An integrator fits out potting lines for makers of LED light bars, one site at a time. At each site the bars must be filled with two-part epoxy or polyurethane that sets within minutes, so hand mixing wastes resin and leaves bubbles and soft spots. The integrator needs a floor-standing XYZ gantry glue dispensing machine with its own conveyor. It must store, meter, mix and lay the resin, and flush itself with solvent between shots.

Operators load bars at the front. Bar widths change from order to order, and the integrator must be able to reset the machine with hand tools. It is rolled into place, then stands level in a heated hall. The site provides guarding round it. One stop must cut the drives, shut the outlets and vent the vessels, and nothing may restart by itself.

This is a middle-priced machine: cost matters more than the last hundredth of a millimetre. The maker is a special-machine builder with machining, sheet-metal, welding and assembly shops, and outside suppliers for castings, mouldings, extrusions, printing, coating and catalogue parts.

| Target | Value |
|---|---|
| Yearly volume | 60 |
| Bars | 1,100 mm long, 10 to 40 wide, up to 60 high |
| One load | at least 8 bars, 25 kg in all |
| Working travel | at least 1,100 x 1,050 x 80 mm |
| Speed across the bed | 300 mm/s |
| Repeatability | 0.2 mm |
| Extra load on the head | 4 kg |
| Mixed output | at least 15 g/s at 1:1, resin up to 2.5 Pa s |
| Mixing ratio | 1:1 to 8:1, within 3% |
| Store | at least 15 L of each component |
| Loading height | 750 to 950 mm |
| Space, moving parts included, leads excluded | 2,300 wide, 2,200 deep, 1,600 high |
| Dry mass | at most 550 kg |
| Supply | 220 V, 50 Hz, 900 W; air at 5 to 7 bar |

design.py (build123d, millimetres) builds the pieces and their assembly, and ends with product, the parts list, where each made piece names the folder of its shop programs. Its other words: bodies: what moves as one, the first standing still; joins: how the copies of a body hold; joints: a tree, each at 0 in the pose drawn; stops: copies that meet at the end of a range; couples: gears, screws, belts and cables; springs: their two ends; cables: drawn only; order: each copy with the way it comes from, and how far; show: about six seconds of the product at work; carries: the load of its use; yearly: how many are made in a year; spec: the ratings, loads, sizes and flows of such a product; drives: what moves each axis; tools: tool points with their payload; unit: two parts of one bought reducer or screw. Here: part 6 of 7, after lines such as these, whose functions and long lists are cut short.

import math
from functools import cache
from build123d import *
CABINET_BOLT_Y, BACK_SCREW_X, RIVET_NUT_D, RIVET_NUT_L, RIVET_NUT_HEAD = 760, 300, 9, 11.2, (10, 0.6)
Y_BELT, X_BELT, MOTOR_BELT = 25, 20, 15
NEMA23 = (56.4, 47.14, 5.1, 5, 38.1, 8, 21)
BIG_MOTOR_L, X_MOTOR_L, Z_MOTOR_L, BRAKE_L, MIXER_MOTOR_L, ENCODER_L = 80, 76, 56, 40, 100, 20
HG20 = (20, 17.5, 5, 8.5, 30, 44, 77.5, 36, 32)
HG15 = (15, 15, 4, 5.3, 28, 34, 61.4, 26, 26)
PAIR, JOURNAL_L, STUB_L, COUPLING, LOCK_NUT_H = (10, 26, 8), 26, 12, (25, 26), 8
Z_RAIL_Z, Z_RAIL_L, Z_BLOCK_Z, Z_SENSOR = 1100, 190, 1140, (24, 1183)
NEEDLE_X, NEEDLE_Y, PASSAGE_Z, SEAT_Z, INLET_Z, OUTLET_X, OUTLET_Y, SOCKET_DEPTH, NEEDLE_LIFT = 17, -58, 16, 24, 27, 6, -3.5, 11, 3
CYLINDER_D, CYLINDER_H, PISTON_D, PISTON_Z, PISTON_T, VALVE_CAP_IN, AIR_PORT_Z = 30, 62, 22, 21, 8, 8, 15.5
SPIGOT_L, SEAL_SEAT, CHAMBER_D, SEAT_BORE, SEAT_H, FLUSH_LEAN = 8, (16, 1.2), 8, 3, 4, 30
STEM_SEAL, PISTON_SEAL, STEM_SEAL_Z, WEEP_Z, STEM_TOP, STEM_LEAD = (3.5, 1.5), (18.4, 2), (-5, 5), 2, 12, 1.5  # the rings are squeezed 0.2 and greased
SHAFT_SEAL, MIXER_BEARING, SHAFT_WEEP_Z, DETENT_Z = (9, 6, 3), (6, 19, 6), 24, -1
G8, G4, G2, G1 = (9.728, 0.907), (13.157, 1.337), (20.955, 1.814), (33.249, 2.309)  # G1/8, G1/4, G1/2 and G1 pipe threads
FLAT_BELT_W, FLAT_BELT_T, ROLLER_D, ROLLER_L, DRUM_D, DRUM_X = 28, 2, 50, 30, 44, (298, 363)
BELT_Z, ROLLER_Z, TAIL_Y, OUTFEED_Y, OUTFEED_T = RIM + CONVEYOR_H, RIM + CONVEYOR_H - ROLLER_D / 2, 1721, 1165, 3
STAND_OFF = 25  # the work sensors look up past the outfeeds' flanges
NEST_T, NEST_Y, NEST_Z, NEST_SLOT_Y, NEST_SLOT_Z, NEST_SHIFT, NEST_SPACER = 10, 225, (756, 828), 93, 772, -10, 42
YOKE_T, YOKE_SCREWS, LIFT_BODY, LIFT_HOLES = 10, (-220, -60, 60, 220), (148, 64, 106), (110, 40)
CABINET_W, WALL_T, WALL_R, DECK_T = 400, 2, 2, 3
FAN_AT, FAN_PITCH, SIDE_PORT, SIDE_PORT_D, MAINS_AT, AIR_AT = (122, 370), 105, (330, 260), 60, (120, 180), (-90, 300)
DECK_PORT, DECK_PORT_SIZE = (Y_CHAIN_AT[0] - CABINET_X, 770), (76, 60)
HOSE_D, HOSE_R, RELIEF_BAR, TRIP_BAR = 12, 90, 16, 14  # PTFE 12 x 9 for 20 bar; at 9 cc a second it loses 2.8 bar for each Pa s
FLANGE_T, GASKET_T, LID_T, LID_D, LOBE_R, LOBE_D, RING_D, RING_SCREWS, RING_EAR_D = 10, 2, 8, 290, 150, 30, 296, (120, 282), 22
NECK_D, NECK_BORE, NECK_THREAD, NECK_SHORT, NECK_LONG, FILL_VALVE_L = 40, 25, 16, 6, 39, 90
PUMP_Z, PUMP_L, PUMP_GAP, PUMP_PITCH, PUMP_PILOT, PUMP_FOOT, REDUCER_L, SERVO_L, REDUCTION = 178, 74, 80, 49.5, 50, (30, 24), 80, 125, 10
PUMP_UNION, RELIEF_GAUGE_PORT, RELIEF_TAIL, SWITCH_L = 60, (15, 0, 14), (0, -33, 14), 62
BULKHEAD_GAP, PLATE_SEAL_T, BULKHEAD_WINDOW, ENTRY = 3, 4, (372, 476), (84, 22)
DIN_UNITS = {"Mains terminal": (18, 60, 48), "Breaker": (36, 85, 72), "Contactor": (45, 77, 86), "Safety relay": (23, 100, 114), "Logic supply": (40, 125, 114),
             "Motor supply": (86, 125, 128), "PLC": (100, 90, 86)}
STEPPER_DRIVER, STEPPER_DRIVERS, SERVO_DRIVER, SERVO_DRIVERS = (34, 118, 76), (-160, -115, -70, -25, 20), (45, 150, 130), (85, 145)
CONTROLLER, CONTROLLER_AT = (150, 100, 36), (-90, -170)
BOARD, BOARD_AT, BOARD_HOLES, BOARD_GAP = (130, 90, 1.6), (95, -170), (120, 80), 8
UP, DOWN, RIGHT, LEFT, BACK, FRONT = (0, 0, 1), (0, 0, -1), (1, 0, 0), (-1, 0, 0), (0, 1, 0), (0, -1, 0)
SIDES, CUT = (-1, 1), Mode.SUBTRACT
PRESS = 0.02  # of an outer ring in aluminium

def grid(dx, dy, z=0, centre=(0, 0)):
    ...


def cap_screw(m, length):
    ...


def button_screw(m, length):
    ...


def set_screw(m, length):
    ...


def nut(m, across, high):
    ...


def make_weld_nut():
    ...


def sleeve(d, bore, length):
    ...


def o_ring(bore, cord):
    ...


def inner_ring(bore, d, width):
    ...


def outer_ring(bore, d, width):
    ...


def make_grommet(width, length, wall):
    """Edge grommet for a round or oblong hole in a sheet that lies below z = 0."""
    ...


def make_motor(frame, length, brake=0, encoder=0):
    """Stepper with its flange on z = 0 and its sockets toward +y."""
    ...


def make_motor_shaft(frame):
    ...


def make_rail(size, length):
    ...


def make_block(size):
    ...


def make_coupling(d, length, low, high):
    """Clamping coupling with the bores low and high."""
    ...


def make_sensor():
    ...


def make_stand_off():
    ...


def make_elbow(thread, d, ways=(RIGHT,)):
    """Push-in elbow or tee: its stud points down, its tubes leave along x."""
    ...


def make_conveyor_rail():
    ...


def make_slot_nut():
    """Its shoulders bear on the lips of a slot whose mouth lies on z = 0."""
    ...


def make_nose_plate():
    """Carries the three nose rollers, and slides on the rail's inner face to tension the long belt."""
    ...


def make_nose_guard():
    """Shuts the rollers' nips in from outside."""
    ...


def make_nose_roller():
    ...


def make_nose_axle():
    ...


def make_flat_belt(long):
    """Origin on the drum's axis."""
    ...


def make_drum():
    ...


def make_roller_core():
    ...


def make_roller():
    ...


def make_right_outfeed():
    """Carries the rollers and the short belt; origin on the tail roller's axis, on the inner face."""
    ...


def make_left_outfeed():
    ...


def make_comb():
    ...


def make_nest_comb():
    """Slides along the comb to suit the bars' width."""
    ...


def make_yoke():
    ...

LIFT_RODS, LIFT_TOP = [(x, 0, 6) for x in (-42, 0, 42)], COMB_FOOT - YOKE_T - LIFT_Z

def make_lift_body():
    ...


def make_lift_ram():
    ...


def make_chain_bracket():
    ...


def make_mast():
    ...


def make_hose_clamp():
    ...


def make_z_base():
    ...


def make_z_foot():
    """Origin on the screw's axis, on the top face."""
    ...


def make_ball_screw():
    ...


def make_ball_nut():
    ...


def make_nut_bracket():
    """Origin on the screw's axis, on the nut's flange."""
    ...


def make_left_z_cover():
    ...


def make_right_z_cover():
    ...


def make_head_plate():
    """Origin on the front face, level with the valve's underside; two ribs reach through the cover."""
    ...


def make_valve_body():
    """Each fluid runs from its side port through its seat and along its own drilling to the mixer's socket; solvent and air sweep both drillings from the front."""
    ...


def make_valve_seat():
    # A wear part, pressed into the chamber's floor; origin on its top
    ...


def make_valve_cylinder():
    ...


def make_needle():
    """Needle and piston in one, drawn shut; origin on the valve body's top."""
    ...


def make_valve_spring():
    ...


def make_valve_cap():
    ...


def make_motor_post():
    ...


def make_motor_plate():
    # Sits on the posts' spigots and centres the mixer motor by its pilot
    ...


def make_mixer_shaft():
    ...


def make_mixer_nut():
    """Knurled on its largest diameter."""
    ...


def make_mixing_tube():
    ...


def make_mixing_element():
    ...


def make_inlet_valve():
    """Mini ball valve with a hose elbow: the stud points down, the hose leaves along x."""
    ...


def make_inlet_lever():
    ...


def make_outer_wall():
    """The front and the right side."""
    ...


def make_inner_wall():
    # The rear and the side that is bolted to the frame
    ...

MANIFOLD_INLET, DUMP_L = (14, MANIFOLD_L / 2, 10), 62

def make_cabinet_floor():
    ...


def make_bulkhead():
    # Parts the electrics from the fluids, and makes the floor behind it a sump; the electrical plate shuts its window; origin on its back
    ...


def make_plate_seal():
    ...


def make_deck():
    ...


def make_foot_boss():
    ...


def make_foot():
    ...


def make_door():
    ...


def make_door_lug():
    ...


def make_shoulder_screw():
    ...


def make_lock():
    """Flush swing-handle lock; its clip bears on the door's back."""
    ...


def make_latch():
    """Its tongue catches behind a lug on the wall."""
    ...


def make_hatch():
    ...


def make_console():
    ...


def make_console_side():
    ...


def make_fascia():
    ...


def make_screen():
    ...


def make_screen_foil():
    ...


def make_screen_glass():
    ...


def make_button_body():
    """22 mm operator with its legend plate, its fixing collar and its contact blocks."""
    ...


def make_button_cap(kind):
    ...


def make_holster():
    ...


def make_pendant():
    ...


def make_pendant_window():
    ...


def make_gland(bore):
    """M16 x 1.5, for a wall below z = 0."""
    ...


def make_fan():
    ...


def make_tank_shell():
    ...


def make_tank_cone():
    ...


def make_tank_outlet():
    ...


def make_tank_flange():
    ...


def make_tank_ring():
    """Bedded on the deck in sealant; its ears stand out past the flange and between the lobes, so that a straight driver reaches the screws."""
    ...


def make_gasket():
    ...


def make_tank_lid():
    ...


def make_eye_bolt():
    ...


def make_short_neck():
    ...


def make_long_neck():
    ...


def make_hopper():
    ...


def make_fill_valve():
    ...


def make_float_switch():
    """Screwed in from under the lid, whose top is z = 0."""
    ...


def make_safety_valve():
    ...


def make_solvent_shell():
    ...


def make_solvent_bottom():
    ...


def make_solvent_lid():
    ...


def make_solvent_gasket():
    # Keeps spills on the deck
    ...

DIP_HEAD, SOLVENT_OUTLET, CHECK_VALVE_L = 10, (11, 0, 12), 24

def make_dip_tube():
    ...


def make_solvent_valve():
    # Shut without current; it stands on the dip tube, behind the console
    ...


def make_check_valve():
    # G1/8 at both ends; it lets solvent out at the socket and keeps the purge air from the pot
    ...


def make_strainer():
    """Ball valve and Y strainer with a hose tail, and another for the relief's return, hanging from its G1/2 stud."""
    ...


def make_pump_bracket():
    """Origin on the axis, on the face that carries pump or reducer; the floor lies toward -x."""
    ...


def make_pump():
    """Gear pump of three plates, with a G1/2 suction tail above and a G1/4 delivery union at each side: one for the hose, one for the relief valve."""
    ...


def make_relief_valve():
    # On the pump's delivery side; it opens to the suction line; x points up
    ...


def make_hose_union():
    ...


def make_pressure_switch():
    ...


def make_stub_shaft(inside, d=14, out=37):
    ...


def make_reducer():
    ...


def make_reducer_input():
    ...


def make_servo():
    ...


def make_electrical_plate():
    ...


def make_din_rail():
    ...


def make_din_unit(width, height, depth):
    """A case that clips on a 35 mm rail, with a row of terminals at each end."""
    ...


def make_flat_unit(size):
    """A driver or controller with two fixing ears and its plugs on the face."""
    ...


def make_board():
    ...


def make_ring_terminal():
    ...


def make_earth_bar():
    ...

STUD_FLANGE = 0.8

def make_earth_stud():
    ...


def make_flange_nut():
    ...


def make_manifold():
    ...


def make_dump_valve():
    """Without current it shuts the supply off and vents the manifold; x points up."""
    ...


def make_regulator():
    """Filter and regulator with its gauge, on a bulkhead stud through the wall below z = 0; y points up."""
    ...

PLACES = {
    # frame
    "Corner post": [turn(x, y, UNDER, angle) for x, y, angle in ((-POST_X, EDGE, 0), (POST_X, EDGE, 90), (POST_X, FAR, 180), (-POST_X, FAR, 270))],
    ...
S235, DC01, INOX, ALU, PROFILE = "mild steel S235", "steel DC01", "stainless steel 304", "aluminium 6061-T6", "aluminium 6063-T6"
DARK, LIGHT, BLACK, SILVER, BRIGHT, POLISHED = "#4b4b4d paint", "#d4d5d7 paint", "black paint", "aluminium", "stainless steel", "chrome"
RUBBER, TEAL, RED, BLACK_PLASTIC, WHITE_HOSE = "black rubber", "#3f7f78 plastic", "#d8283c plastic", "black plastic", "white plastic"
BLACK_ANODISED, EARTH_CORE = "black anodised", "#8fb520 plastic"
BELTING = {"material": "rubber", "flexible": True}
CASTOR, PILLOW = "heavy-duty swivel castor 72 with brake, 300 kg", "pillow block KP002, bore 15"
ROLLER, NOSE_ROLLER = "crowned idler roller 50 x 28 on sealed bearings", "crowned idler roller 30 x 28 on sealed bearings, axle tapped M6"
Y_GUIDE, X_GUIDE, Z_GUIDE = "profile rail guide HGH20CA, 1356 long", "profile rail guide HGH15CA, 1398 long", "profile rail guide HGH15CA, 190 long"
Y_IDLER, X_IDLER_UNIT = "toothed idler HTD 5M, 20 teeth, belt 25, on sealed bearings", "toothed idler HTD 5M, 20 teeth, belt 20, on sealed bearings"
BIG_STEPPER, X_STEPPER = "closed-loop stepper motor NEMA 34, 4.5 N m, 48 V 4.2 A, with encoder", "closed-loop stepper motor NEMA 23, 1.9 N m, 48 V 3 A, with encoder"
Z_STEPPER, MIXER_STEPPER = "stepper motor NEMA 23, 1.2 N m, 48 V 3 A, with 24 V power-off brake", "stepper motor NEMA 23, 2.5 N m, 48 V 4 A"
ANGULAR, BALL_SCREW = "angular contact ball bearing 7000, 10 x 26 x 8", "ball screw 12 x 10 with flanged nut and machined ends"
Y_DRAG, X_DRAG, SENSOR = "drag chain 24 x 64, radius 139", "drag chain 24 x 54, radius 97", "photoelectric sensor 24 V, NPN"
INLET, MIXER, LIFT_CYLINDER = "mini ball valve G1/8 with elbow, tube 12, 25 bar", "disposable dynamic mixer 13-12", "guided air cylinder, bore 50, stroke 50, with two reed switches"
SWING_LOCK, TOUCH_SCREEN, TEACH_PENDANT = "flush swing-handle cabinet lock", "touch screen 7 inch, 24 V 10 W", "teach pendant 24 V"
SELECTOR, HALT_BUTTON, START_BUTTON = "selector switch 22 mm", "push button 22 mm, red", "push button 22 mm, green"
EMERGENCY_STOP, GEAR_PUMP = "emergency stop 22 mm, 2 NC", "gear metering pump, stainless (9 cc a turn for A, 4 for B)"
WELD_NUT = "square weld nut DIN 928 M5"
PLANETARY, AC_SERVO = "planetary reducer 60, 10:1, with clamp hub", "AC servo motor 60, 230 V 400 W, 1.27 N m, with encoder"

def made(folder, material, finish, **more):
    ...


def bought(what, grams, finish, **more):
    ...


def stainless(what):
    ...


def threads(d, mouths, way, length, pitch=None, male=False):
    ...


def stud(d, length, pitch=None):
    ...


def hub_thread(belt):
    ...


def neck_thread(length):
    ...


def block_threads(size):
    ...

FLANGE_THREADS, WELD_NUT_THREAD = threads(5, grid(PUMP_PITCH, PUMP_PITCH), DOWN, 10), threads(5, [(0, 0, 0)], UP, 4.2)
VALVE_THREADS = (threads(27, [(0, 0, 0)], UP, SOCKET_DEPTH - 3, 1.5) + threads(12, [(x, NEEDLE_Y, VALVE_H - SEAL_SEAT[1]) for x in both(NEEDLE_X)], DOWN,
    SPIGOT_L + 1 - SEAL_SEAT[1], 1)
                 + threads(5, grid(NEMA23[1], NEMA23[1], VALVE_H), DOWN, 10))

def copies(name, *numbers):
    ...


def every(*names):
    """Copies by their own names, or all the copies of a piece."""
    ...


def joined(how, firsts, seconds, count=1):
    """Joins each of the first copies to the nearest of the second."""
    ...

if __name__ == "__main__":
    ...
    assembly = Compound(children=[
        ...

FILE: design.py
        *[place * make_chain_bracket() for place in PLACES["Chain bracket"]],  # Chain bracket
        *[place * cap_screw(4, 16) for place in PLACES["Chain bracket screw"]],  # Chain bracket screw
        *[place * make_mast() for place in PLACES["Mast"]],  # Mast
        *[place * cap_screw(8, 16) for place in PLACES["Mast screw"]],  # Mast screw
        *[place * make_hose_clamp() for place in PLACES["Hose clamp"]],  # Hose clamp
        *[place * cap_screw(5, 16) for place in PLACES["Hose clamp screw"]],  # Hose clamp screw
        *[place * make_z_base() for place in PLACES["Z base"]],  # Z base
        *[place * cap_screw(5, 20) for place in PLACES["Z base screw"]],  # Z base screw
        *[place * make_z_foot() for place in PLACES["Z foot"]],  # Z foot
        *[place * cap_screw(5, 20) for place in PLACES["Z foot screw"]],  # Z foot screw
        *[place * outer_ring(8, 22, 7) for place in PLACES["Foot outer ring"]],  # Foot outer ring
        *[place * inner_ring(8, 22, 7) for place in PLACES["Foot inner ring"]],  # Foot inner ring
        *[place * make_rail(HG15, Z_RAIL_L) for place in PLACES["Z rail"]],  # Z rail
        *[place * cap_screw(4, 16) for place in PLACES["Z rail screw"]],  # Z rail screw
        *[place * make_motor(NEMA23, Z_MOTOR_L, BRAKE_L) for place in PLACES["Z motor"]],  # Z motor
        *[place * make_motor_shaft(NEMA23) for place in PLACES["Z motor shaft"]],  # Z motor shaft
        *[place * make_ball_screw() for place in PLACES["Ball screw"]],  # Ball screw
        *[place * make_left_z_cover() for place in PLACES["Left Z cover"]],  # Left Z cover
        *[place * make_right_z_cover() for place in PLACES["Right Z cover"]],  # Right Z cover
        *[place * button_screw(3, 6) for place in PLACES["Z cover screw"]],  # Z cover screw
        *[place * make_block(HG15) for place in PLACES["Z block"]],  # Z block
        *[place * make_ball_nut() for place in PLACES["Ball nut"]],  # Ball nut
        *[place * cap_screw(4, 16) for place in PLACES["Ball nut screw"]],  # Ball nut screw
        *[place * make_nut_bracket() for place in PLACES["Nut bracket"]],  # Nut bracket
        *[place * cap_screw(4, 20) for place in PLACES["Z block screw"]],  # Z block screw
        *[place * make_head_plate() for place in PLACES["Head plate"]],  # Head plate
        *[place * cap_screw(5, 25) for place in PLACES["Head screw"]],  # Head screw
        *[place * make_valve_body() for place in PLACES["Valve body"]],  # Valve body
        *[place * cap_screw(5, 12) for place in PLACES["Valve screw"]],  # Valve screw
        *[place * set_screw(6, 10) for place in PLACES["Plug"]],  # Plug
        *[place * make_valve_seat() for place in PLACES["Valve seat"]],  # Valve seat
        *[place * o_ring(13, 1.5) for place in PLACES["Cylinder seal"]],  # Cylinder seal
        *[place * make_valve_cylinder() for place in PLACES["Valve cylinder"]],  # Valve cylinder
        *[place * make_needle() for place in PLACES["Needle"]],  # Needle
        *[place * o_ring(*STEM_SEAL) for place in PLACES["Stem seal"]],  # Stem seal
        *[place * o_ring(*PISTON_SEAL) for place in PLACES["Piston seal"]],  # Piston seal
        *[place * make_valve_spring() for place in PLACES["Valve spring"]],  # Valve spring
        *[place * make_valve_cap() for place in PLACES["Valve cap"]],  # Valve cap
        *[place * make_elbow(5, 4) for place in PLACES["Air elbow"]],  # Air elbow
        *[place * make_elbow(G8[0], 6) for place in PLACES["Flush elbow"]],  # Flush elbow
        *[place * make_inlet_valve() for place in PLACES["Inlet valve"]],  # Inlet valve
        *[place * make_inlet_lever() for place in PLACES["Inlet lever"]],  # Inlet lever
        *[place * make_motor_post() for place in PLACES["Motor post"]],  # Motor post
        *[place * make_motor_plate() for place in PLACES["Motor plate"]],  # Motor plate
        *[place * make_motor(NEMA23, MIXER_MOTOR_L) for place in PLACES["Mixer motor"]],  # Mixer motor
        *[place * make_motor_shaft(NEMA23) for place in PLACES["Mixer motor shaft"]],  # Mixer motor shaft
        *[place * make_mixer_shaft() for place in PLACES["Mixer shaft"]],  # Mixer shaft
        *[place * outer_ring(*MIXER_BEARING) for place in PLACES["Mixer outer ring"]],  # Mixer outer ring
        *[place * inner_ring(*MIXER_BEARING) for place in PLACES["Mixer inner ring"]],  # Mixer inner ring
        *[place * sleeve(SHAFT_SEAL[0] + 2 * PRESS, *SHAFT_SEAL[1:]) for place in PLACES["Lip seal"]],  # Lip seal
        *[place * make_mixer_nut() for place in PLACES["Mixer nut"]],  # Mixer nut
        *[place * make_mixing_tube() for place in PLACES["Mixing tube"]],  # Mixing tube
        *[place * make_mixing_element() for place in PLACES["Mixing element"]],  # Mixing element
        *[place * make_conveyor_rail() for place in PLACES["Conveyor rail"]],  # Conveyor rail
        *[place * make_slot_nut() for place in PLACES["Slot nut"]],  # Slot nut
        *[place * button_screw(5, 10) for place in PLACES["Conveyor screw"]],  # Conveyor screw
        *[place * make_left_outfeed() for place in PLACES["Left outfeed"]],  # Left outfeed
        *[place * make_right_outfeed() for place in PLACES["Right outfeed"]],  # Right outfeed
        *[place * button_screw(5, 10) for place in PLACES["Rail side screw"]],  # Rail side screw
        *[place * make_nose_plate() for place in PLACES["Nose plate"]],  # Nose plate
        *[place * make_nose_guard() for place in PLACES["Nose guard"]],  # Nose guard
        *[place * make_nose_roller() for place in PLACES["Nose roller"]],  # Nose roller
        *[place * make_nose_axle() for place in PLACES["Nose axle"]],  # Nose axle
        *[place * button_screw(6, 12) for place in PLACES["Nose axle screw"]],  # Nose axle screw
        *[place * button_screw(6, 12) for place in PLACES["Nose guard screw"]],  # Nose guard screw
        *[place * make_roller() for place in PLACES["Roller"]],  # Roller
        *[place * make_roller_core() for place in PLACES["Roller core"]],  # Roller core
        *[place * cap_screw(6, 70) for place in PLACES["Tail bolt"]],  # Tail bolt
        *[place * nut(6, 10, 5.2) for place in PLACES["Tail nut"]],  # Tail nut
        *[place * cap_screw(6, 70) for place in PLACES["Roller screw"]],  # Roller screw
        *[place * nut(6, 10, 5.2) for place in PLACES["Roller nut"]],  # Roller nut
        *[place * make_drum() for place in PLACES["Drum"]],  # Drum
        *[place * set_screw(4, 10) for place in PLACES["Drum set screw"]],  # Drum set screw
        *[place * make_flat_belt(True) for place in PLACES["Long belt"]],  # Long belt
        *[place * make_flat_belt(False) for place in PLACES["Short belt"]],  # Short belt
        *[place * make_sensor() for place in PLACES["Work sensor"]],  # Work sensor
        *[place * make_stand_off() for place in PLACES["Stand-off"]],  # Stand-off
        *[place * cap_screw(3, 25) for place in PLACES["Work sensor screw"]],  # Work sensor screw
        *[place * make_lift_body() for place in PLACES["Lift body"]],  # Lift body
        *[place * cap_screw(8, 20) for place in PLACES["Lift screw"]],  # Lift screw
        *[place * make_lift_ram() for place in PLACES["Lift ram"]],  # Lift ram
        *[place * make_yoke() for place in PLACES["Yoke"]],  # Yoke
        *[place * cap_screw(8, 20) for place in PLACES["Yoke screw"]],  # Yoke screw
        *[place * make_comb() for place in PLACES["Comb"]],  # Comb
        *[place * cap_screw(6, 20) for place in PLACES["Comb screw"]],  # Comb screw
        *[place * make_nest_comb() for place in PLACES["Nest comb"]],  # Nest comb
        *[place * cap_screw(5, 16) for place in PLACES["Nest screw"]],  # Nest screw
        *[place * sleeve(12, 5.3, NEST_SPACER) for place in PLACES["Nest spacer"]],  # Nest spacer
        *[place * cap_screw(5, 60) for place in PLACES["Outer nest screw"]],  # Outer nest screw
        *[place * make_outer_wall() for place in PLACES["Outer wall"]],  # Outer wall
        *[place * make_inner_wall() for place in PLACES["Inner wall"]],  # Inner wall
        *[place * make_cabinet_floor() for place in PLACES["Cabinet floor"]],  # Cabinet floor
        *[place * make_bulkhead() for place in PLACES["Bulkhead"]],  # Bulkhead
        *[place * make_plate_seal() for place in PLACES["Plate seal"]],  # Plate seal
        *[place * make_grommet(*ENTRY, WALL_T) for place in PLACES["Cable entry"]],  # Cable entry
        *[place * make_deck() for place in PLACES["Deck"]],  # Deck
        *[place * make_console() for place in PLACES["Console"]],  # Console
        *[place * make_console_side() for place in PLACES["Console side"]],  # Console side
        *[place * cap_screw(6, 16) for place in PLACES["Cabinet bolt"]],  # Cabinet bolt
        *[place * make_foot_boss() for place in PLACES["Foot boss"]],  # Foot boss
        *[place * make_foot() for place in PLACES["Foot"]],  # Foot
        *[place * nut(12, 18, 10.8) for place in PLACES["Foot nut"]],  # Foot nut
        *[place * make_door_lug() for place in PLACES["Door lug"]],  # Door lug
        *[place * make_shoulder_screw() for place in PLACES["Door pin"]],  # Door pin
        *[place * make_door() for place in PLACES["Door"]],  # Door
        *[place * make_lock() for place in PLACES["Lock"]],  # Lock
        *[place * make_latch() for place in PLACES["Latch"]],  # Latch
        *[place * make_hatch() for place in PLACES["Hatch"]],  # Hatch
        *[place * button_screw(4, 6) for place in PLACES["Hatch screw"]],  # Hatch screw
        *[place * make_fascia() for place in PLACES["Fascia"]],  # Fascia
        *[place * button_screw(3, 5) for place in PLACES["Fascia screw"]],  # Fascia screw
        *[place * make_screen() for place in PLACES["Screen"]],  # Screen
        *[place * make_screen_foil() for place in PLACES["Screen foil"]],  # Screen foil
        *[place * make_screen_glass() for place in PLACES["Screen glass"]],  # Screen glass
        *[place * make_button_body() for place in PLACES["Selector"]],  # Selector
        *[place * make_button_cap("selector") for place in PLACES["Selector cap"]],  # Selector cap
        *[place * make_button_body() for place in PLACES["Halt button"]],  # Halt button
        *[place * make_button_cap("flush") for place in PLACES["Halt button cap"]],  # Halt button cap
        *[place * make_button_body() for place in PLACES["Start button"]],  # Start button
        *[place * make_button_cap("flush") for place in PLACES["Start button cap"]],  # Start button cap
        *[place * make_button_body() for place in PLACES["Emergency stop"]],  # Emergency stop
        *[place * make_button_cap("stop") for place in PLACES["Emergency stop cap"]],  # Emergency stop cap
        *[place * make_holster() for place in PLACES["Holster"]],  # Holster
        *[place * button_screw(4, 6) for place in PLACES["Holster screw"]],  # Holster screw
        *[place * make_pendant() for place in PLACES["Pendant"]],  # Pendant
        *[place * make_pendant_window() for place in PLACES["Pendant window"]],  # Pendant window
        *[place * make_gland(8) for place in PLACES["Gland"]],  # Gland
        *[place * nut(16, 24, 8) for place in PLACES["Gland nut"]],  # Gland nut
        *[place * make_grommet(SIDE_PORT_D, SIDE_PORT_D, WALL_T) for place in PLACES["Side grommet"]],  # Side grommet
        *[place * make_grommet(*DECK_PORT_SIZE, DECK_T) for place in PLACES["Deck grommet"]],  # Deck grommet
        *[place * make_fan() for place in PLACES["Fan"]],  # Fan
        *[place * cap_screw(4, 30) for place in PLACES["Fan screw"]],  # Fan screw
        *[place * make_tank_shell() for place in PLACES["Tank shell"]],  # Tank shell
        *[place * make_tank_cone() for place in PLACES["Tank cone"]],  # Tank cone
        *[place * make_tank_outlet() for place in PLACES["Tank outlet"]],  # Tank outlet
        *[place * make_tank_flange() for place in PLACES["Tank flange"]],  # Tank flange
        *[place * make_tank_ring() for place in PLACES["Tank ring"]],  # Tank ring
        *[place * button_screw(5, 8) for place in PLACES["Tank screw"]],  # Tank screw
        *[place * make_gasket() for place in PLACES["Gasket"]],  # Gasket
        *[place * make_tank_lid() for place in PLACES["Tank lid"]],  # Tank lid
        *[place * make_eye_bolt() for place in PLACES["Eye bolt"]],  # Eye bolt
        *[place * make_long_neck() for place in PLACES["Long neck"]],  # Long neck
        *[place * make_short_neck() for place in PLACES["Short neck"]],  # Short neck
        *[place * make_fill_valve() for place in PLACES["Fill valve"]],  # Fill valve
        *[place * make_hopper() for place in PLACES["Hopper"]],  # Hopper
        *[place * make_float_switch() for place in PLACES["Float switch"]],  # Float switch
        *[place * make_elbow(G8[0], 6) for place in PLACES["Tank elbow"]],  # Tank elbow
        *[place * make_elbow(G8[0], 6, (LEFT, RIGHT)) for place in PLACES["Tank tee"]],  # Tank tee
        *[place * make_safety_valve() for place in PLACES["Safety valve"]],  # Safety valve
        *[place * make_strainer() for place in PLACES["Strainer"]],  # Strainer
        *[place * make_solvent_shell() for place in PLACES["Solvent shell"]],  # Solvent shell
        *[place * make_solvent_bottom() for place in PLACES["Solvent bottom"]],  # Solvent bottom
        *[place * make_solvent_lid() for place in PLACES["Solvent lid"]],  # Solvent lid
        *[place * make_solvent_gasket() for place in PLACES["Solvent gasket"]],  # Solvent gasket
        *[place * button_screw(5, 12) for place in PLACES["Solvent screw"]],  # Solvent screw
        *[place * make_dip_tube() for place in PLACES["Dip tube"]],  # Dip tube
        *[place * make_solvent_valve() for place in PLACES["Solvent valve"]],  # Solvent valve
        *[place * make_check_valve() for place in PLACES["Check valve"]],  # Check valve
        *[place * make_elbow(G8[0], 6, (RIGHT, LEFT, FRONT)) for place in PLACES["Flush tee"]],  # Flush tee
        *[place * make_pump_bracket() for place in PLACES["Pump bracket"]],  # Pump bracket
        *[place * cap_screw(6, 14) for place in PLACES["Pump foot screw"]],  # Pump foot screw
        *[place * nut(6, 10, 5.2) for place in PLACES["Pump foot nut"]],  # Pump foot nut
        *[place * cap_screw(5, 12) for place in PLACES["Pump screw"]],  # Pump screw
        *[place * make_pump() for place in PLACES["Pump"]],  # Pump
        *[place * make_stub_shaft(50) for place in PLACES["Pump shaft"]],  # Pump shaft
        *[place * make_relief_valve() for place in PLACES["Relief valve"]],  # Relief valve
        *[place * make_pressure_switch() for place in PLACES["Pressure switch"]],  # Pressure switch
        *[place * make_hose_union() for place in PLACES["Hose union"]],  # Hose union
        *[place * make_coupling(40, 50, 14, 14) for place in PLACES["Pump coupling"]],  # Pump coupling
        *[place * make_reducer() for place in PLACES["Reducer"]],  # Reducer
        *[place * make_stub_shaft(35) for place in PLACES["Reducer output"]],  # Reducer output
        *[place * make_reducer_input() for place in PLACES["Reducer input"]],  # Reducer input
        *[place * make_servo() for place in PLACES["Servo"]],  # Servo
        *[place * make_stub_shaft(70, 14, 30) for place in PLACES["Servo shaft"]],  # Servo shaft
        *[place * cap_screw(4, 14) for place in PLACES["Servo screw"]],  # Servo screw
        *[place * make_electrical_plate() for place in PLACES["Electrical plate"]],  # Electrical plate
        *[place * make_weld_nut() for place in PLACES["Plate nut"]],  # Plate nut
        *[place * button_screw(5, 10) for place in PLACES["Plate screw"]],  # Plate screw
        *[place * make_din_rail() for place in PLACES["Mounting rail"]],  # Mounting rail
        *[place * button_screw(4, 6) for place in PLACES["Mounting rail screw"]],  # Mounting rail screw
        *[place * make_din_unit(*DIN_UNITS["Breaker"]) for place in PLACES["Breaker"]],  # Breaker
        *[place * make_din_unit(*DIN_UNITS["Mains terminal"]) for place in PLACES["Mains terminal"]],  # Mains terminal
        *[place * make_din_unit(*DIN_UNITS["Contactor"]) for place in PLACES["Contactor"]],  # Contactor
        *[place * make_din_unit(*DIN_UNITS["Safety relay"]) for place in PLACES["Safety relay"]],  # Safety relay
        *[place * make_din_unit(*DIN_UNITS["Logic supply"]) for place in PLACES["Logic supply"]],  # Logic supply
        *[place * make_din_unit(*DIN_UNITS["Motor supply"]) for place in PLACES["Motor supply"]],  # Motor supply
        *[place * make_din_unit(*DIN_UNITS["PLC"]) for place in PLACES["PLC"]],  # PLC
        *[place * make_flat_unit(STEPPER_DRIVER) for place in PLACES["Stepper driver"]],  # Stepper driver
        *[place * make_flat_unit(SERVO_DRIVER) for place in PLACES["Servo driver"]],  # Servo driver
        *[place * make_flat_unit(CONTROLLER) for place in PLACES["Controller"]],  # Controller
        *[place * button_screw(4, 6) for place in PLACES["Unit screw"]],  # Unit screw
        *[place * make_board() for place in PLACES["Board"]],  # Board
        *[place * sleeve(6, 3.2, BOARD_GAP) for place in PLACES["Board spacer"]],  # Board spacer
        *[place * cap_screw(3, 12) for place in PLACES["Board screw"]],  # Board screw
        *[place * make_ring_terminal() for place in PLACES["Earth terminal"]],  # Earth terminal
        *[place * make_flange_nut() for place in PLACES["Earth nut"]],  # Earth nut
        *[place * button_screw(5, 10) for place in PLACES["Earth screw"]],  # Earth screw
        *[place * make_earth_stud() for place in PLACES["Earth stud"]],  # Earth stud
        *[place * make_earth_bar() for place in PLACES["Earth bar"]],  # Earth bar
        *[place * button_screw(4, 6) for place in PLACES["Earth bar screw"]],  # Earth bar screw
        *[place * make_manifold() for place in PLACES["Manifold"]],  # Manifold
        *[place * make_dump_valve() for place in PLACES["Dump valve"]],  # Dump valve
        *[place * nut(5, 8, 4.7) for place in PLACES["Manifold nut"]],  # Manifold nut
        *[place * cap_screw(5, 20) for place in PLACES["Manifold screw"]],  # Manifold screw
        *[place * make_regulator() for place in PLACES["Regulator"]],  # Regulator
    ])

product = {
    "name": "XYZ gantry glue dispensing machine",
    "yearly": 60,
    "pieces": {
        "Corner post": made("corner_post", S235, DARK),
        "Middle post": made("middle_post", S235, DARK),
        "Stub post": made("stub_post", S235, DARK),
        "Cross rail": made("cross_rail", S235, DARK),
        "Side rail": made("side_rail", S235, DARK),
        "Top rail": made("top_rail", S235, DARK),
        "Castor pad": made("castor_pad", S235, DARK),
        "Foot pad": made("foot_pad", S235, DARK),
        "Lift seat": made("lift_seat", S235, DARK),
        "Stool": made("stool", S235, DARK),
        "Gusset": made("gusset", S235, DARK),
        "Jack lug": made("jack_lug", S235, DARK),
        "Guide seat": made("guide_seat", S235, DARK),
        "Rivet nut": bought("blind rivet nut M6, reduced head, sheet 0.5-3", 3.4, "zinc steel", threads=threads(6, [(0, 0, -RIVET_NUT_L)], UP, 6.5)),
        "Castor plate": bought(CASTOR, 220, "zinc steel"),
        "Castor fork": bought(CASTOR, 400, "zinc steel"),
        "Castor wheel": bought(CASTOR, 140, "#4d6a86 plastic", material="PA6"),
        "Castor screw": stainless("ISO7380 M8x12"),
        "Front panel": made("front_panel", DC01, LIGHT),
        "Rear panel": made("rear_panel", DC01, LIGHT),
        "Side panel": made("side_panel", DC01, LIGHT),
        "Upper panel": made("upper_panel", DC01, LIGHT),
        "Panel screw": stainless("ISO7380 M5x8"),
        "Panel shim": bought("shim washer 5.3 x 15 x 2", 2.4, "zinc steel"),
        "Handle": bought("recessed pull handle 115 x 46", 25, "#dedede plastic", material="ABS"),
        "Handle screw": stainless("ISO7380 M3x5"),
        "Catch": bought("magnet catch 25 N", 30, "zinc steel", material="magnet"),
        "Catch screw": stainless("ISO7380 M5x8"),
        "Cover nose": made("cover_nose", "PA12", LIGHT),
        "Nose screw": {"bought": "TAPPING 3.5x13"},
        "Left guide cover": made("left_guide_cover", DC01, LIGHT),
        "Right guide cover": made("right_guide_cover", DC01, LIGHT),
        "Guide cover screw": {"bought": "TAPPING 3.5x13"},
        "Bed": made("bed", "aluminium 5052-H32", SILVER),
        "Bed screw": stainless("ISO7380 M5x8"),
        "Bed grommet": bought("rubber grommet 26", 3, RUBBER, material="rubber"),
        "Apron": made("apron", DC01, LIGHT),
        "Apron screw": stainless("ISO7380 M4x6"),
        "Table stay": made("table_stay", INOX, BRIGHT),
        "Stay screw": stainless("ISO7380 M5x10"),
        "Front stay": made("front_stay", INOX, BRIGHT),
        "Front stay screw": stainless("ISO7380 M4x6"),
        "Table": made("table", INOX, BRIGHT),
        "Table nut": bought(WELD_NUT + ", stainless", 1.6, BRIGHT, material=INOX, threads=WELD_NUT_THREAD),
        "Table screw": stainless("ISO7380 M5x12"),
        "Table back": made("table_back", INOX, BRIGHT),
        "Table back screw": stainless("ISO7380 M5x8"),
        "Patch": made("patch", INOX, BRIGHT),
        "Patch screw": stainless("ISO7380 M3x5"),
        "Left cheek": made("left_cheek", INOX, BRIGHT),
        "Right cheek": made("right_cheek", INOX, BRIGHT),
        "Cheek nut": bought(WELD_NUT + ", stainless", 1.6, BRIGHT, material=INOX, threads=WELD_NUT_THREAD),
        "Cheek screw": stainless("ISO7380 M5x12"),
        "Cheek spacer": bought("aluminium spacer 3.2 x 6 x 26", 1.4, "aluminium"),
        "Cheek top screw": stainless("ISO7380 M3x30"),
        "Wall screw": stainless("ISO7380 M4x6"),
        "Fence post": made("fence_post", PROFILE, SILVER),
        "Fence rail": made("fence_rail", PROFILE, SILVER),
        "Fence foot screw": {"bought": "ISO4762 M6x16"},
        "Fence rail screw": stainless("ISO7380 M6x45"),
        "Fence sensor": bought(SENSOR, 9, "#e8e8e8 plastic"),
        "Sensor plate": made("sensor_plate", ALU, SILVER),
        "Sensor plate screw": stainless("ISO7380 M5x16"),
        "Fence sensor screw": {"bought": "ISO4762 M3x25"},
        "Cross shaft": made("cross_shaft", "steel C45", "steel"),
        "Conveyor shaft": made("conveyor_shaft", "steel C45", "steel"),
        "Pillow block": bought(PILLOW, 120, "zinc"),
        "Pillow ring": bought(PILLOW, 45, "steel", threads=threads(4, [(12, 0, 12)], LEFT, 4.5)),
        "Ring set screw": {"bought": "ISO4026 M4x4"},
        "Pillow screw": {"bought": "ISO4762 M6x16"},
        "Key": bought("parallel key DIN 6885 A 5 x 5 x 20", 3.7, "steel"),
        "Y pulley": bought("timing pulley HTD 5M, 20 teeth, belt 25, bore 15", 55, "aluminium", threads=hub_thread(Y_BELT)),
        "Shaft pulley": bought("timing pulley HTD 5M, 20 teeth, belt 15, bore 15", 42, "aluminium", threads=hub_thread(MOTOR_BELT)),
        "Motor pulley": bought("timing pulley HTD 5M, 20 teeth, belt 15, bore 14", 44, "aluminium", threads=hub_thread(MOTOR_BELT)),
        "Pulley set screw": {"bought": "ISO4026 M4x4"},
        "Motor set screw": {"bought": "ISO4026 M4x5"},
        "Motor bracket": made("motor_bracket", S235, "zinc steel"),
        "Bracket washer": {"bought": "ISO7089 M6"},
        "Bracket screw": {"bought": "ISO4762 M6x12"},
        "Belt guard": made("belt_guard", DC01, LIGHT),
        "Belt guard screw": stainless("ISO7380 M4x6"),
        "Motor lid": made("motor_lid", "aluminium 5052-H32", SILVER),
        "Motor lid screw": stainless("ISO7380 M4x5"),
        "Big motor": bought(BIG_STEPPER, 2400, BLACK),
        "Big motor shaft": bought(BIG_STEPPER, 95, "steel"),
        "Big motor screw": {"bought": "ISO4762 M6x16"},
        "Motor belt": bought("timing belt HTD 450-5M-15", 24, RUBBER, **BELTING),
        "Y idler slide": made("y_idler_slide", ALU, SILVER),
        "Y idler": bought(Y_IDLER, 40, "aluminium"),
        "Y idler core": bought(Y_IDLER, 40, "steel"),
        "Y idler screw": {"bought": "ISO10642 M6x45"},
        "Y lock screw": {"bought": "ISO4762 M6x25"},
        "Y jack screw": {"bought": "ISO4762 M6x25"},
        "Y belt": bought("timing belt HTD 5M-25, steel cord", 330, RUBBER, **BELTING),
        "Y rail": bought(Y_GUIDE, 3000, "steel"),
        "Y rail screw": {"bought": "ISO4762 M5x16"},
        "Bumper": bought("polyurethane buffer 16 x 16, 80 Shore A, M5 stud", 6, RUBBER, threads=stud(5, 8)),
        "Bumper screw": {"bought": "ISO4762 M6x55"},
        "Home switch": bought(SENSOR, 9, BLACK_PLASTIC),
        "Home switch screw": {"bought": "ISO4762 M3x25"},
        "Y block": bought(Y_GUIDE, 300, "steel", threads=block_threads(HG20)),
        "Y carriage": made("y_carriage", ALU, SILVER),
        "Y block screw": {"bought": "ISO4762 M5x16"},
        "Upright": made("upright", ALU, SILVER),
        "Upright screw": {"bought": "ISO4762 M6x30"},
        "Y clamp": made("y_clamp", ALU, SILVER),
        "Y clamp screw": {"bought": "ISO4762 M5x25"},
        "Y clamp plate": bought("belt clamp plate with rims HTD 5M-25, 70 long", 45, "aluminium"),
        "Y plate screw": {"bought": "ISO4762 M4x16"},
        "Beam": made("beam", PROFILE, SILVER),
        "Beam bolt": {"bought": "ISO4762 M8x35"},
        "Beam dowel": {"bought": "ISO2338 6x30"},
        "Beam cover": made("beam_cover", "aluminium 5052-H32", SILVER),
        "Beam cover screw": stainless("ISO7380 M4x8"),
        "X rail": bought(X_GUIDE, 2050, "steel"),
        "X rail screw": {"bought": "ISO4762 M4x16"},
        "Buffer": bought("polyurethane buffer 10 x 16, M4 stud", 2.2, RUBBER, threads=stud(4, 6)),
        "X idler slide": made("x_idler_slide", ALU, SILVER),
        "X idler": bought(X_IDLER_UNIT, 34, "aluminium"),
        "X idler core": bought(X_IDLER_UNIT, 34, "steel"),
        "X idler screw": {"bought": "ISO10642 M6x35"},
        "X lock screw": {"bought": "ISO4762 M6x12"},
        "X jack screw": {"bought": "ISO4762 M6x35"},
        "X belt": bought("timing belt HTD 5M-20, steel cord", 250, RUBBER, **BELTING),
        "Drive housing": made("drive_housing", ALU, SILVER),
        "Housing screw": {"bought": "ISO4762 M5x65"},
        "Pair outer ring": bought(ANGULAR, 13, "steel"),
        "Pair inner ring": bought(ANGULAR, 6, "steel"),
        "Bearing cap": made("bearing_cap", ALU, SILVER),
        "Cap screw": {"bought": "ISO4762 M3x10"},
        "Lock nut": bought("self-locking bearing nut M10 x 1, 16 across flats", 9, "blackened steel", threads=threads(10, [(0, 0, 0)], UP, LOCK_NUT_H, 1)),
        "Coupling": bought("clamp coupling 25 x 26, bores 8", 28, "aluminium"),
        "X shaft": made("x_shaft", "steel C45", "steel"),
        "X pulley": bought("timing pulley HTD 5M, 20 teeth, belt 20, bore 10", 56, "aluminium", threads=hub_thread(X_BELT)),
        "X set screw": {"bought": "ISO4026 M4x8"},
        "X motor": bought(X_STEPPER, 1150, BLACK),
        "X motor shaft": bought(X_STEPPER, 24, "steel"),
        "Motor screw": {"bought": "ISO4762 M4x12"},
        "Hood": made("hood", DC01, LIGHT),
        "Hood front": made("hood_front", DC01, LIGHT),
        "Hood back": made("hood_back", DC01, LIGHT),
        "Hood screw": stainless("ISO7380 M4x8"),
        "Chain tray": made("chain_tray", "aluminium 5052-H32", SILVER),
        "Tray screw": stainless("ISO7380 M4x8"),
        "Y chain run": bought(Y_DRAG, 420, BLACK_PLASTIC, material="PA6"),
        "Y chain loop": bought(Y_DRAG, 250, BLACK_PLASTIC, material="PA6"),
        "X chain run": bought(X_DRAG, 330, BLACK_PLASTIC, material="PA6"),
        "X chain loop": bought(X_DRAG, 250, BLACK_PLASTIC, material="PA6"),
        "Chain screw": stainless("ISO7380 M5x12"),
        "Chain end screw": stainless("ISO7380 M5x10"),
        "Chain nut": {"bought": "ISO4032 M5"},
        "X block": bought(X_GUIDE, 180, "steel", threads=block_threads(HG15)),
        "Saddle": made("saddle", ALU, SILVER),
        "X block screw": stainless("ISO7380 M4x14"),
        "X clamp": made("x_clamp", ALU, SILVER),
        "X clamp screw": {"bought": "ISO4762 M4x16"},
        "X clamp plate": bought("belt clamp plate with rims HTD 5M-20, 70 long", 40, "aluminium"),
        "X plate screw": {"bought": "ISO4762 M4x16"},
        "Chain bracket": made("chain_bracket", "aluminium 5052-H32", SILVER),
        "Chain bracket screw": {"bought": "ISO4762 M4x16"},
        "Mast": made("mast", ALU, SILVER),
        "Mast screw": {"bought": "ISO4762 M8x16"},
        "Hose clamp": bought("twin tube block 4 mm", 30, BLACK_PLASTIC, material="PP"),
        "Hose clamp screw": {"bought": "ISO4762 M5x16"},
        "Z base": made("z_base", ALU, SILVER),
        "Z base screw": {"bought": "ISO4762 M5x20"},
        "Z foot": made("z_foot", ALU, SILVER),
        "Z foot screw": {"bought": "ISO4762 M5x20"},
        "Foot outer ring": {"bought": "BEARING 608"},
        "Foot inner ring": {"bought": "BEARING 608"},
        "Z rail": bought(Z_GUIDE, 275, "steel"),
        "Z rail screw": {"bought": "ISO4762 M4x16"},
        "Z motor": bought(Z_STEPPER, 1150, BLACK),
        "Z motor shaft": bought(Z_STEPPER, 24, "steel"),
        "Ball screw": bought(BALL_SCREW, 255, "steel", threads=threads(10, [(0, 0, 2 * PAIR[2])], UP, 9, 1, True)),
        "Left Z cover": made("left_z_cover", "aluminium 5052-H32", SILVER),
        "Right Z cover": made("right_z_cover", "aluminium 5052-H32", SILVER),
        "Z cover screw": stainless("ISO7380 M3x6"),
        "Z block": bought(Z_GUIDE, 180, "steel", threads=block_threads(HG15)),
        "Ball nut": bought(BALL_SCREW, 140, "steel"),
        "Ball nut screw": {"bought": "ISO4762 M4x16"},
        "Nut bracket": made("nut_bracket", ALU, SILVER),
        "Z block screw": {"bought": "ISO4762 M4x20"},
        "Head plate": made("head_plate", ALU, SILVER),
        "Head screw": {"bought": "ISO4762 M5x25"},
        "Valve body": made("valve_body", ALU, BLACK_ANODISED, threads=VALVE_THREADS),
        "Valve screw": {"bought": "ISO4762 M5x12"},
        "Plug": bought("screw plug M6 x 10, stainless, with thread sealant", 1.5, BRIGHT, threads=stud(6, 10)),
        "Valve seat": made("valve_seat", "acetal (POM)", "white plastic"),
        "Cylinder seal": {"bought": "ORING 13x1.5"},
        "Valve cylinder": made("valve_cylinder", ALU, BLACK_ANODISED, threads=threads(12, [(0, 0, -2)], DOWN, SPIGOT_L - 2, 1, True)
                               + threads(24, [(0, 0, CYLINDER_H)], DOWN, VALVE_CAP_IN + 1, 1.5)),
        "Needle": made("needle", "stainless steel 303", BRIGHT),
        "Stem seal": {"bought": "ORING 3.5x1.5"},
        "Piston seal": {"bought": "ORING 18.4x2"},
        "Valve spring": made("valve_spring", "spring steel", "steel"),
        "Valve cap": made("valve_cap", ALU, BLACK_ANODISED, threads=threads(24, [(0, 0, -3)], DOWN, VALVE_CAP_IN - 3, 1.5, True)),
        "Air elbow": bought("push-in elbow M5, tube 4", 5, "nickel", threads=stud(5, 5)),
        "Flush elbow": bought("push-in elbow with check valve G1/8, tube 6", 14, "nickel", threads=stud(G8[0], 5, G8[1])),
        "Inlet valve": bought(INLET, 85, BRIGHT, threads=stud(G8[0], 5, G8[1])),
        "Inlet lever": bought(INLET, 4, BLACK_PLASTIC),
        "Motor post": made("motor_post", "stainless steel 303", BRIGHT, threads=threads(5, [(0, 0, -1.6)], DOWN, 6.4, male=True)),
        "Motor plate": made("motor_plate", ALU, BLACK_ANODISED),
        "Mixer motor": bought(MIXER_STEPPER, 1250, BLACK),
        "Mixer motor shaft": bought(MIXER_STEPPER, 24, "steel"),
        "Mixer shaft": made("mixer_shaft", "stainless steel 303", BRIGHT),
        "Mixer outer ring": {"bought": "BEARING 626"},
        "Mixer inner ring": {"bought": "BEARING 626"},
        "Lip seal": bought("spring-energised PTFE shaft seal 6 x 9 x 3, 25 bar", 0.3, "white plastic", material="PTFE"),
        "Mixer nut": made("mixer_nut", ALU, BLACK_ANODISED, threads=threads(27, [(0, 0, 2)], UP, SOCKET_DEPTH - 6, 1.5, True)),
        "Mixing tube": bought(MIXER, 9, "#eef0f2 plastic", material="PP"),
        "Mixing element": bought(MIXER, 4, "white plastic", material="acetal (POM)"),
        "Conveyor rail": made("conveyor_rail", PROFILE, SILVER),
        "Slot nut": bought("T-slot nut M5, slot 6.8", 8, "zinc steel", threads=threads(5, [(0, 0, -0.6)], DOWN, 6.4)),
        "Conveyor screw": stainless("ISO7380 M5x10"),
        "Left outfeed": made("left_outfeed", INOX, BRIGHT),
        "Right outfeed": made("right_outfeed", INOX, BRIGHT),
        "Rail side screw": stainless("ISO7380 M5x10"),
        "Nose plate": made("nose_plate", "aluminium 5052-H32", SILVER),
        "Nose guard": made("nose_guard", "aluminium 5052-H32", SILVER),
        "Nose roller": bought(NOSE_ROLLER, 50, "aluminium"),
        "Nose axle": bought(NOSE_ROLLER, 20, "steel", threads=threads(6, [(0, 0, 0)], UP, 14) + threads(6, [(0, 0, ROLLER_L)], DOWN, 14)),
        "Nose axle screw": stainless("ISO7380 M6x12"),
        "Nose guard screw": stainless("ISO7380 M6x12"),
        "Roller": bought(ROLLER, 130, "aluminium"),
        "Roller core": bought(ROLLER, 45, "steel"),
        "Tail bolt": {"bought": "ISO4762 M6x70"},
        "Tail nut": {"bought": "ISO4032 M6"},
        "Roller screw": {"bought": "ISO4762 M6x70"},
        "Roller nut": {"bought": "ISO4032 M6"},
        "Drum": made("drum", ALU, "aluminium"),
        "Drum set screw": {"bought": "ISO4026 M4x10"},
        # The flat belts are bought shorter than they run, and stretched by their take-ups
        "Long belt": bought("flat conveyor belt 28 x 2, 3545 long", 240, TEAL, **BELTING),

        "Short belt": bought("flat conveyor belt 28 x 2, 1385 long", 95, TEAL, **BELTING),
        "Work sensor": bought(SENSOR, 9, "#d8b520 plastic"),
        "Stand-off": bought("hex stand-off M3 x 25, stud 3 long", 4.5, "nickel", threads=stud(3, OUTFEED_T) + threads(3, [(0, 0, STAND_OFF)], DOWN, 10)),
        "Work sensor screw": {"bought": "ISO4762 M3x25"},
        "Lift body": bought(LIFT_CYLINDER, 2200, "aluminium", threads=threads(8, grid(*LIFT_HOLES), UP, 16)),
        "Lift screw": {"bought": "ISO4762 M8x20"},
        "Lift ram": bought(LIFT_CYLINDER, 1500, "steel", threads=threads(8, grid(*LIFT_HOLES, LIFT_TOP), DOWN, 14)),
        "Yoke": made("yoke", ALU, "aluminium"),
        "Yoke screw": {"bought": "ISO4762 M8x20"},
        "Comb": made("comb", ALU, SILVER),
        "Comb screw": {"bought": "ISO4762 M6x20"},
        "Nest comb": made("nest_comb", "phenolic laminate", "#e8702a plastic"),
        "Nest screw": {"bought": "ISO4762 M5x16"},
        "Nest spacer": bought("aluminium spacer 5.3 x 12 x 42", 10, "aluminium"),
        "Outer nest screw": {"bought": "ISO4762 M5x60"},
        "Outer wall": made("outer_wall", DC01, LIGHT),
        "Inner wall": made("inner_wall", DC01, LIGHT),
        "Cabinet floor": made("cabinet_floor", DC01, LIGHT),
        "Bulkhead": made("bulkhead", DC01, LIGHT),
        "Plate seal": bought("self-adhesive foam sealing strip 7 x 4, 1.7 m", 8, RUBBER, material="foam"),
        "Cable entry": bought("membrane cable entry 84 x 22", 12, RUBBER, material="rubber"),
        "Deck": made("deck", DC01, LIGHT),
        "Console": made("console", DC01, LIGHT),
        "Console side": made("console_side", DC01, LIGHT),
        "Cabinet bolt": {"bought": "ISO4762 M6x16"},
        "Foot boss": made("foot_boss", S235, LIGHT),
        "Foot": bought("levelling foot M12 x 106, pad 64", 260, "blackened steel", threads=threads(12, [(0, 0, 34)], UP, 106, male=True)),
        "Foot nut": {"bought": "ISO4032 M12"},
        "Door lug": made("door_lug", S235, LIGHT),
        "Door pin": bought("shoulder screw 6 x 4, M5", 5, "steel", threads=stud(5, 9)),
        "Door": made("door", DC01, LIGHT),
        "Lock": bought(SWING_LOCK, 210, "chrome"),
        "Latch": bought(SWING_LOCK, 32, "zinc steel"),
        "Hatch": made("hatch", DC01, LIGHT),
        "Hatch screw": stainless("ISO7380 M4x6"),
        "Fascia": made("fascia", DC01, LIGHT),
        "Fascia screw": stainless("ISO7380 M3x5"),
        "Screen": bought(TOUCH_SCREEN, 780, "#a9abb0 plastic"),
        "Screen foil": bought(TOUCH_SCREEN, 15, "#c2c4ca plastic"),
        "Screen glass": bought(TOUCH_SCREEN, 20, "#b9c8ee plastic"),
        "Selector": bought(SELECTOR, 35, BLACK_PLASTIC),
        "Selector cap": bought(SELECTOR, 3, BLACK_PLASTIC),
        "Halt button": bought(HALT_BUTTON, 35, BLACK_PLASTIC),
        "Halt button cap": bought(HALT_BUTTON, 3, RED),
        "Start button": bought(START_BUTTON, 35, BLACK_PLASTIC),
        "Start button cap": bought(START_BUTTON, 3, "#17a05a plastic"),
        "Emergency stop": bought(EMERGENCY_STOP, 35, BLACK_PLASTIC),
        "Emergency stop cap": bought(EMERGENCY_STOP, 18, RED),
        "Holster": made("holster", INOX, BRIGHT),
        "Holster screw": stainless("ISO7380 M4x6"),
        "Pendant": bought(TEACH_PENDANT, 480, "#b4b6ba plastic"),
        "Pendant window": bought(TEACH_PENDANT, 1, "#2a3550 plastic"),
        "Gland": bought("cable gland M16 x 1.5", 8, BLACK_PLASTIC, material="PA6", threads=stud(16, 10, 1.5)),
        "Gland nut": {"bought": "ISO4035 M16x1.5"},
        "Side grommet": bought("rubber grommet 60", 7, RUBBER, material="rubber"),
        "Deck grommet": bought("rubber grommet 76 x 60", 10, RUBBER, material="rubber"),
        "Fan": bought("fan 120 x 25, 24 V 3 W", 150, BLACK_PLASTIC),
        "Fan screw": {"bought": "ISO4762 M4x30"},
        "Tank shell": made("tank_shell", INOX, POLISHED),
        "Tank cone": made("tank_cone", INOX, POLISHED),
        "Tank outlet": made("tank_outlet", INOX, BRIGHT),
        "Tank flange": made("tank_flange", INOX, POLISHED),
        "Tank ring": made("tank_ring", INOX, POLISHED),
        "Tank screw": stainless("ISO7380 M5x8"),
        "Gasket": made("gasket", "silicone", "white plastic"),
        "Tank lid": made("tank_lid", INOX, POLISHED),
        "Eye bolt": bought("eye bolt M10 x 20, stainless", 75, BRIGHT, threads=stud(10, 20)),
        "Long neck": made("long_neck", INOX, POLISHED, threads=neck_thread(NECK_LONG)),
        "Short neck": made("short_neck", INOX, POLISHED, threads=neck_thread(NECK_SHORT)),
        "Fill valve": bought("ball valve G1, stainless", 900, BRIGHT, threads=threads(G1[0], [(0, 0, 0)], UP, 18, G1[1])
                             + threads(G1[0], [(0, 0, FILL_VALVE_L)], DOWN, 18, G1[1])),
        "Hopper": made("hopper", INOX, POLISHED),
        "Float switch": bought("float switch G1/8, 2 levels, 24 V", 90, BRIGHT, threads=stud(G8[0], LID_T, G8[1])),
        "Tank elbow": bought("push-in elbow G1/8, tube 6", 14, "brass", threads=stud(G8[0], 5, G8[1])),
        "Tank tee": bought("push-in tee G1/8, tube 6", 19, "brass", threads=stud(G8[0], 5, G8[1])),
        "Safety valve": bought("safety valve G1/8, 0.7 bar", 26, BRIGHT, threads=stud(G8[0], 5, G8[1])),
        "Strainer": bought("ball valve with Y strainer and return tee G1/2, stainless", 600, BRIGHT, threads=threads(G2[0], [(0, 0, 0)], UP, 14, G2[1], True)),
        "Solvent shell": made("solvent_shell", INOX, POLISHED),
        "Solvent bottom": made("solvent_bottom", INOX, POLISHED),
        "Solvent lid": made("solvent_lid", INOX, POLISHED),
        "Solvent gasket": made("solvent_gasket", "rubber EPDM", RUBBER),
        "Solvent screw": stainless("ISO7380 M5x12"),
        "Dip tube": bought("dip tube 6 with adaptor G1/8", 55, "brass", threads=stud(G8[0], 5, G8[1]) + threads(G8[0], [(0, 0, DIP_HEAD)], DOWN, 7, G8[1])),
        "Solvent valve": bought("2/2 solenoid valve G1/8 for solvents, normally closed, 24 V 3 W", 130, BLACK_PLASTIC, material=INOX,
                                threads=stud(G8[0], 5, G8[1]) + threads(G8[0], [SOLVENT_OUTLET], LEFT, 7, G8[1])),
        "Check valve": bought("check valve G1/8 for solvents, stainless, opens at 0.05 bar", 22, BRIGHT, material=INOX,
                              threads=stud(G8[0], 5, G8[1]) + threads(G8[0], [(0, 0, CHECK_VALVE_L)], DOWN, 7, G8[1])),
        "Flush tee": bought("push-in distributor G1/8, three tubes 6, nickel-plated", 24, "nickel", threads=stud(G8[0], 5, G8[1])),
        "Pump bracket": made("pump_bracket", S235, "zinc steel"),
        "Pump foot screw": {"bought": "ISO4762 M6x14"},
        "Pump foot nut": {"bought": "ISO4032 M6"},
        "Pump screw": {"bought": "ISO4762 M5x12"},
        "Pump": bought(GEAR_PUMP, 3900, BRIGHT,
                       threads=FLANGE_THREADS + [t for side in SIDES for t in threads(G4[0], [(0, side * PUMP_UNION, -PUMP_L / 2)], (0, -side, 0), 14, G4[1], True)]),
        "Pump shaft": bought(GEAR_PUMP, 105, "steel"),
        "Relief valve": bought(f"relief valve G1/4 with gauge port, stainless, set to {RELIEF_BAR} bar", 340, BRIGHT,
                               threads=threads(G4[0], [(0, 0, -12)], UP, 13, G4[1]) + threads(G8[0], [RELIEF_GAUGE_PORT], LEFT, 8, G8[1])),
        "Pressure switch": bought(f"pressure switch G1/8, stainless, 24 V, opens at {TRIP_BAR} bar", 85, BRIGHT, threads=stud(G8[0], 6, G8[1])),
        "Hose union": bought("compression union G1/4, tube 12, stainless", 60, BRIGHT, threads=threads(G4[0], [(0, 0, -12)], UP, 13, G4[1])),
        "Pump coupling": bought("jaw coupling 40 x 50 with clamp hubs, bores 14, 17 N m rated, 34 N m peak", 140, "aluminium"),
        "Reducer": bought(PLANETARY, 950, "aluminium", threads=FLANGE_THREADS + threads(4, grid(PUMP_PITCH, PUMP_PITCH, -REDUCER_L), UP, 10)),
        "Reducer output": bought(PLANETARY, 85, "steel"),
        "Reducer input": bought(PLANETARY, 130, "steel"),
        "Servo": bought(AC_SERVO, 1250, BLACK),
        "Servo shaft": bought(AC_SERVO, 120, "steel"),
        "Servo screw": {"bought": "ISO4762 M4x14"},
        "Electrical plate": made("electrical_plate", "galvanised steel DX51D", "zinc steel"),
        "Plate nut": bought(WELD_NUT, 1.6, "steel", material=S235, threads=WELD_NUT_THREAD),
        "Plate screw": stainless("ISO7380 M5x10"),
        "Mounting rail": bought("top-hat rail 35 x 7.5, EN 60715", 125, "zinc steel"),
        "Mounting rail screw": stainless("ISO7380 M4x6"),
        "Breaker": bought("earth-leakage circuit breaker 230 V 10 A, 2 poles, with rail clip", 220, "white plastic"),
        "Mains terminal": bought("terminal block for live, neutral and earth, 2.5 mm2, with rail clip", 35, "#8a8d90 plastic"),
        "Contactor": bought("contactor 230 V 12 A, coil 24 V, with rail clip", 330, "#8c8f94 plastic"),
        "Safety relay": bought("safety relay 24 V, 2 channels, with rail clip", 190, "#d8b520 plastic"),
        "Logic supply": bought("power supply 230 V to 24 V 5 A, with rail clip", 600, "aluminium"),
        "Motor supply": bought("power supply 230 V to 48 V 10 A, with rail clip", 1500, "aluminium"),
        "PLC": bought("PLC 24 V, 16 inputs, 16 outputs, with rail clip", 450, "#3a3d42 plastic"),
        "Stepper driver": bought("stepper driver 48 V 5.6 A, with encoder input and alarm output", 300, BLACK),
        "Servo driver": bought("servo driver 230 V 400 W", 900, "#3a3d42 plastic"),
        "Controller": bought("motion controller 24 V, 8 axes", 520, BLACK),
        "Unit screw": stainless("ISO7380 M4x6"),
        "Board": made("board", "FR4", "#1c6b3c plastic"),
        "Board spacer": bought("aluminium spacer 3.2 x 6 x 8", 0.4, "aluminium"),
        "Board screw": {"bought": "ISO4762 M3x12"},
        "Earth terminal": bought("ring terminal M5, 1.5 mm2", 1.5, "tin"),
        "Earth nut": bought("serrated flange nut DIN6923 M5", 1.8, "zinc steel", threads=threads(5, [(0, 0, 0)], UP, 5)),
        "Earth screw": stainless("ISO7380 M5x10"),
        "Earth stud": bought("weld stud ISO13918 M5x10", 1.6, "steel", material=S235, threads=threads(5, [(0, 0, 10)], DOWN, 10 - STUD_FLANGE, male=True)),
        "Earth bar": bought("earth bar, 9 screw terminals", 120, "brass"),
        "Earth bar screw": stainless("ISO7380 M4x6"),
        "Manifold": bought("valve manifold 24 V 3 W a coil: two 3/2, one 2/2 with check valve, two 3/2 on 0.5 bar regulator plates, one 5/3 with closed centre", 1350,
                           "aluminium", threads=threads(G4[0], [MANIFOLD_INLET], FRONT, 10, G4[1])),
        "Dump valve": bought("3/2 exhaust valve G1/4, normally closed, 24 V 3 W", 230, "aluminium", threads=stud(G4[0], 8, G4[1])),
        "Manifold nut": {"bought": "ISO4032 M5"},
        "Manifold screw": {"bought": "ISO4762 M5x20"},
        "Regulator": bought("air filter regulator with gauge, 7 bar", 380, "#8c8f94 plastic", threads=stud(16, 14, 1.5)),
        "Y stop": made("y_stop", S235, "zinc steel"),
    },
    "bodies": {
        "base": [],
        "cross shaft": every("Cross shaft", *copies("Pillow ring", 1, 2, 3), *copies("Ring set screw", 1, 2, 3), *copies("Key", 1, 2, 3), "Y pulley", "Shaft pulley-1",
            *copies("Pulley set screw", 1, 2, 3)),
        "conveyor": every("Conveyor shaft", *copies("Pillow ring", 4, 5), *copies("Ring set screw", 4, 5), *copies("Key", 4, 5, 6), "Shaft pulley-2",
                          "Pulley set screw-4",
            "Drum", "Drum set screw"),
        "Y rotor": every("Motor pulley-1", "Motor set screw-1", "Big motor shaft-1"),
        "conveyor rotor": every("Motor pulley-2", "Motor set screw-2", "Big motor shaft-2"),
        "left Y idler": every("Y idler-1"),
        "right Y idler": every("Y idler-2"),
        "bridge": every("Home switch-2", *copies("Home switch screw", 3, 4), "Y block", "Y carriage", "Bumper", "Y block screw", "Upright", "Upright screw", "Y clamp",
            "Y clamp screw", "Y clamp plate", "Y plate screw", "Beam", "Beam bolt", "Beam dowel", "Beam cover", "Beam cover screw", "X rail", "X rail screw",
            *copies("Buffer", 1, 2), "X idler slide", "X idler core", "X idler screw", "X lock screw", "X jack screw", "X belt", "Drive housing-1",
            *copies("Housing screw", 1, 2, 3, 4), *copies("Pair outer ring", 1, 2), "Bearing cap-1", *copies("Cap screw", 1, 2, 3, 4), "X motor",
            *copies("Motor screw", 1, 2, 3, 4), "Hood", "Hood front", "Hood back", "Hood screw", "Chain tray", "Tray screw", "Y chain loop", "X chain run",
            *copies("Chain screw", 3, 4, 5, 6), *copies("Chain nut", 3, 4, 5, 6)),
        "carriage": every("Home switch-3", *copies("Home switch screw", 5, 6), "Drive housing-2", *copies("Housing screw", 5, 6, 7, 8), *copies("Pair outer ring", 3, 4),
            "Bearing cap-2", *copies("Cap screw", 5, 6, 7, 8), *copies("Motor screw", 5, 6, 7, 8), "X chain loop", "Chain end screw", "X block", "Saddle",
            "X block screw",
            "X clamp", "X clamp screw", "X clamp plate", "X plate screw", "Chain bracket", "Chain bracket screw", "Mast", "Mast screw", "Hose clamp", "Hose clamp screw",
            "Z base", "Z base screw", "Z foot", "Z foot screw", "Foot outer ring", "Z rail", "Z rail screw", "Z motor", "Left Z cover", "Right Z cover", "Z cover screw"),
        "head": every(*copies("Buffer", 3, 4), *copies("Motor screw", 9, 10, 11, 12), "Z block", "Ball nut", "Ball nut screw", "Nut bracket", "Z block screw",
            "Head plate", "Head screw", "Valve body", "Valve screw", "Plug", "Valve seat", "Motor plate", "Cylinder seal", "Valve cylinder", "Valve spring", "Valve cap", "Air elbow", "Flush elbow",
            "Inlet valve", "Inlet lever", "Motor post", "Mixer motor", "Mixer outer ring", "Lip seal", "Mixer nut", "Mixing tube"),
        "X idler": every("X idler"),
        "X rotor": every(*copies("Pair inner ring", 1, 2), "Lock nut-1", "Coupling-1", "X shaft", "X pulley", "X set screw", "X motor shaft"),
        "Z rotor": every(*copies("Pair inner ring", 3, 4), "Lock nut-2", "Coupling-2", "Foot inner ring", "Z motor shaft", "Ball screw"),
        "mixer": every("Coupling-3", "Mixer motor shaft", "Mixer shaft", "Mixer inner ring", "Mixing element"),
        "needle A": every("Needle-1", *copies("Stem seal", 1, 2), "Piston seal-1"),
        "needle B": every("Needle-2", *copies("Stem seal", 3, 4), "Piston seal-2"),
        "left low roller": every("Nose roller-1"),
        "left knee roller": every("Nose roller-2"),
        "left brow roller": every("Nose roller-3"),
        "right low roller": every("Nose roller-4"),
        "right knee roller": every("Nose roller-5"),
        "right brow roller": every("Nose roller-6"),
        "left outer roller": every("Roller-1"),
        "left inner roller": every("Roller-2"),
        "left front roller": every("Roller-3"),
        "right outer roller": every("Roller-4"),
        "right inner roller": every("Roller-5"),
        "right front roller": every("Roller-6"),
        "combs": every("Lift ram", "Yoke", "Yoke screw", "Comb", "Comb screw", "Nest comb", "Nest screw", "Nest spacer", "Outer nest screw"),
        "door": every("Door", "Lock", "Earth stud", "Earth terminal-4", "Earth nut-3"),
        "latch": every("Latch"),
        "pump A": every("Pump shaft-1", "Pump coupling-1", "Reducer output-1"),
        "pump B": every("Pump shaft-2", "Pump coupling-2", "Reducer output-2"),
        "pump A rotor": every("Reducer input-1", "Servo shaft-1"),
        "pump B rotor": every("Reducer input-2", "Servo shaft-2"),
    },
    "joins": [
        *joined("weld", copies("Cross rail", 1, 2, 3, 4) + every("Side rail", "Top rail"), every("Corner post"), 2),
        *joined("weld", copies("Cross rail", 5, 6, 7), copies("Side rail", 3, 4), 2),
        *joined("weld", every("Middle post", "Stub post"), copies("Cross rail", 1, 2, 3, 4) + every("Side rail", "Top rail"), 2),
        *joined("weld", every("Castor pad"), every("Corner post")),
        *joined("weld", every("Foot pad"), copies("Cross rail", 1, 2)),
        *joined("weld", every("Lift seat"), copies("Cross rail", 5, 6), 2),
        *joined("weld", every("Table nut"), every("Table")),
        *joined("weld", every("Cheek nut"), every("Left cheek", "Right cheek")),
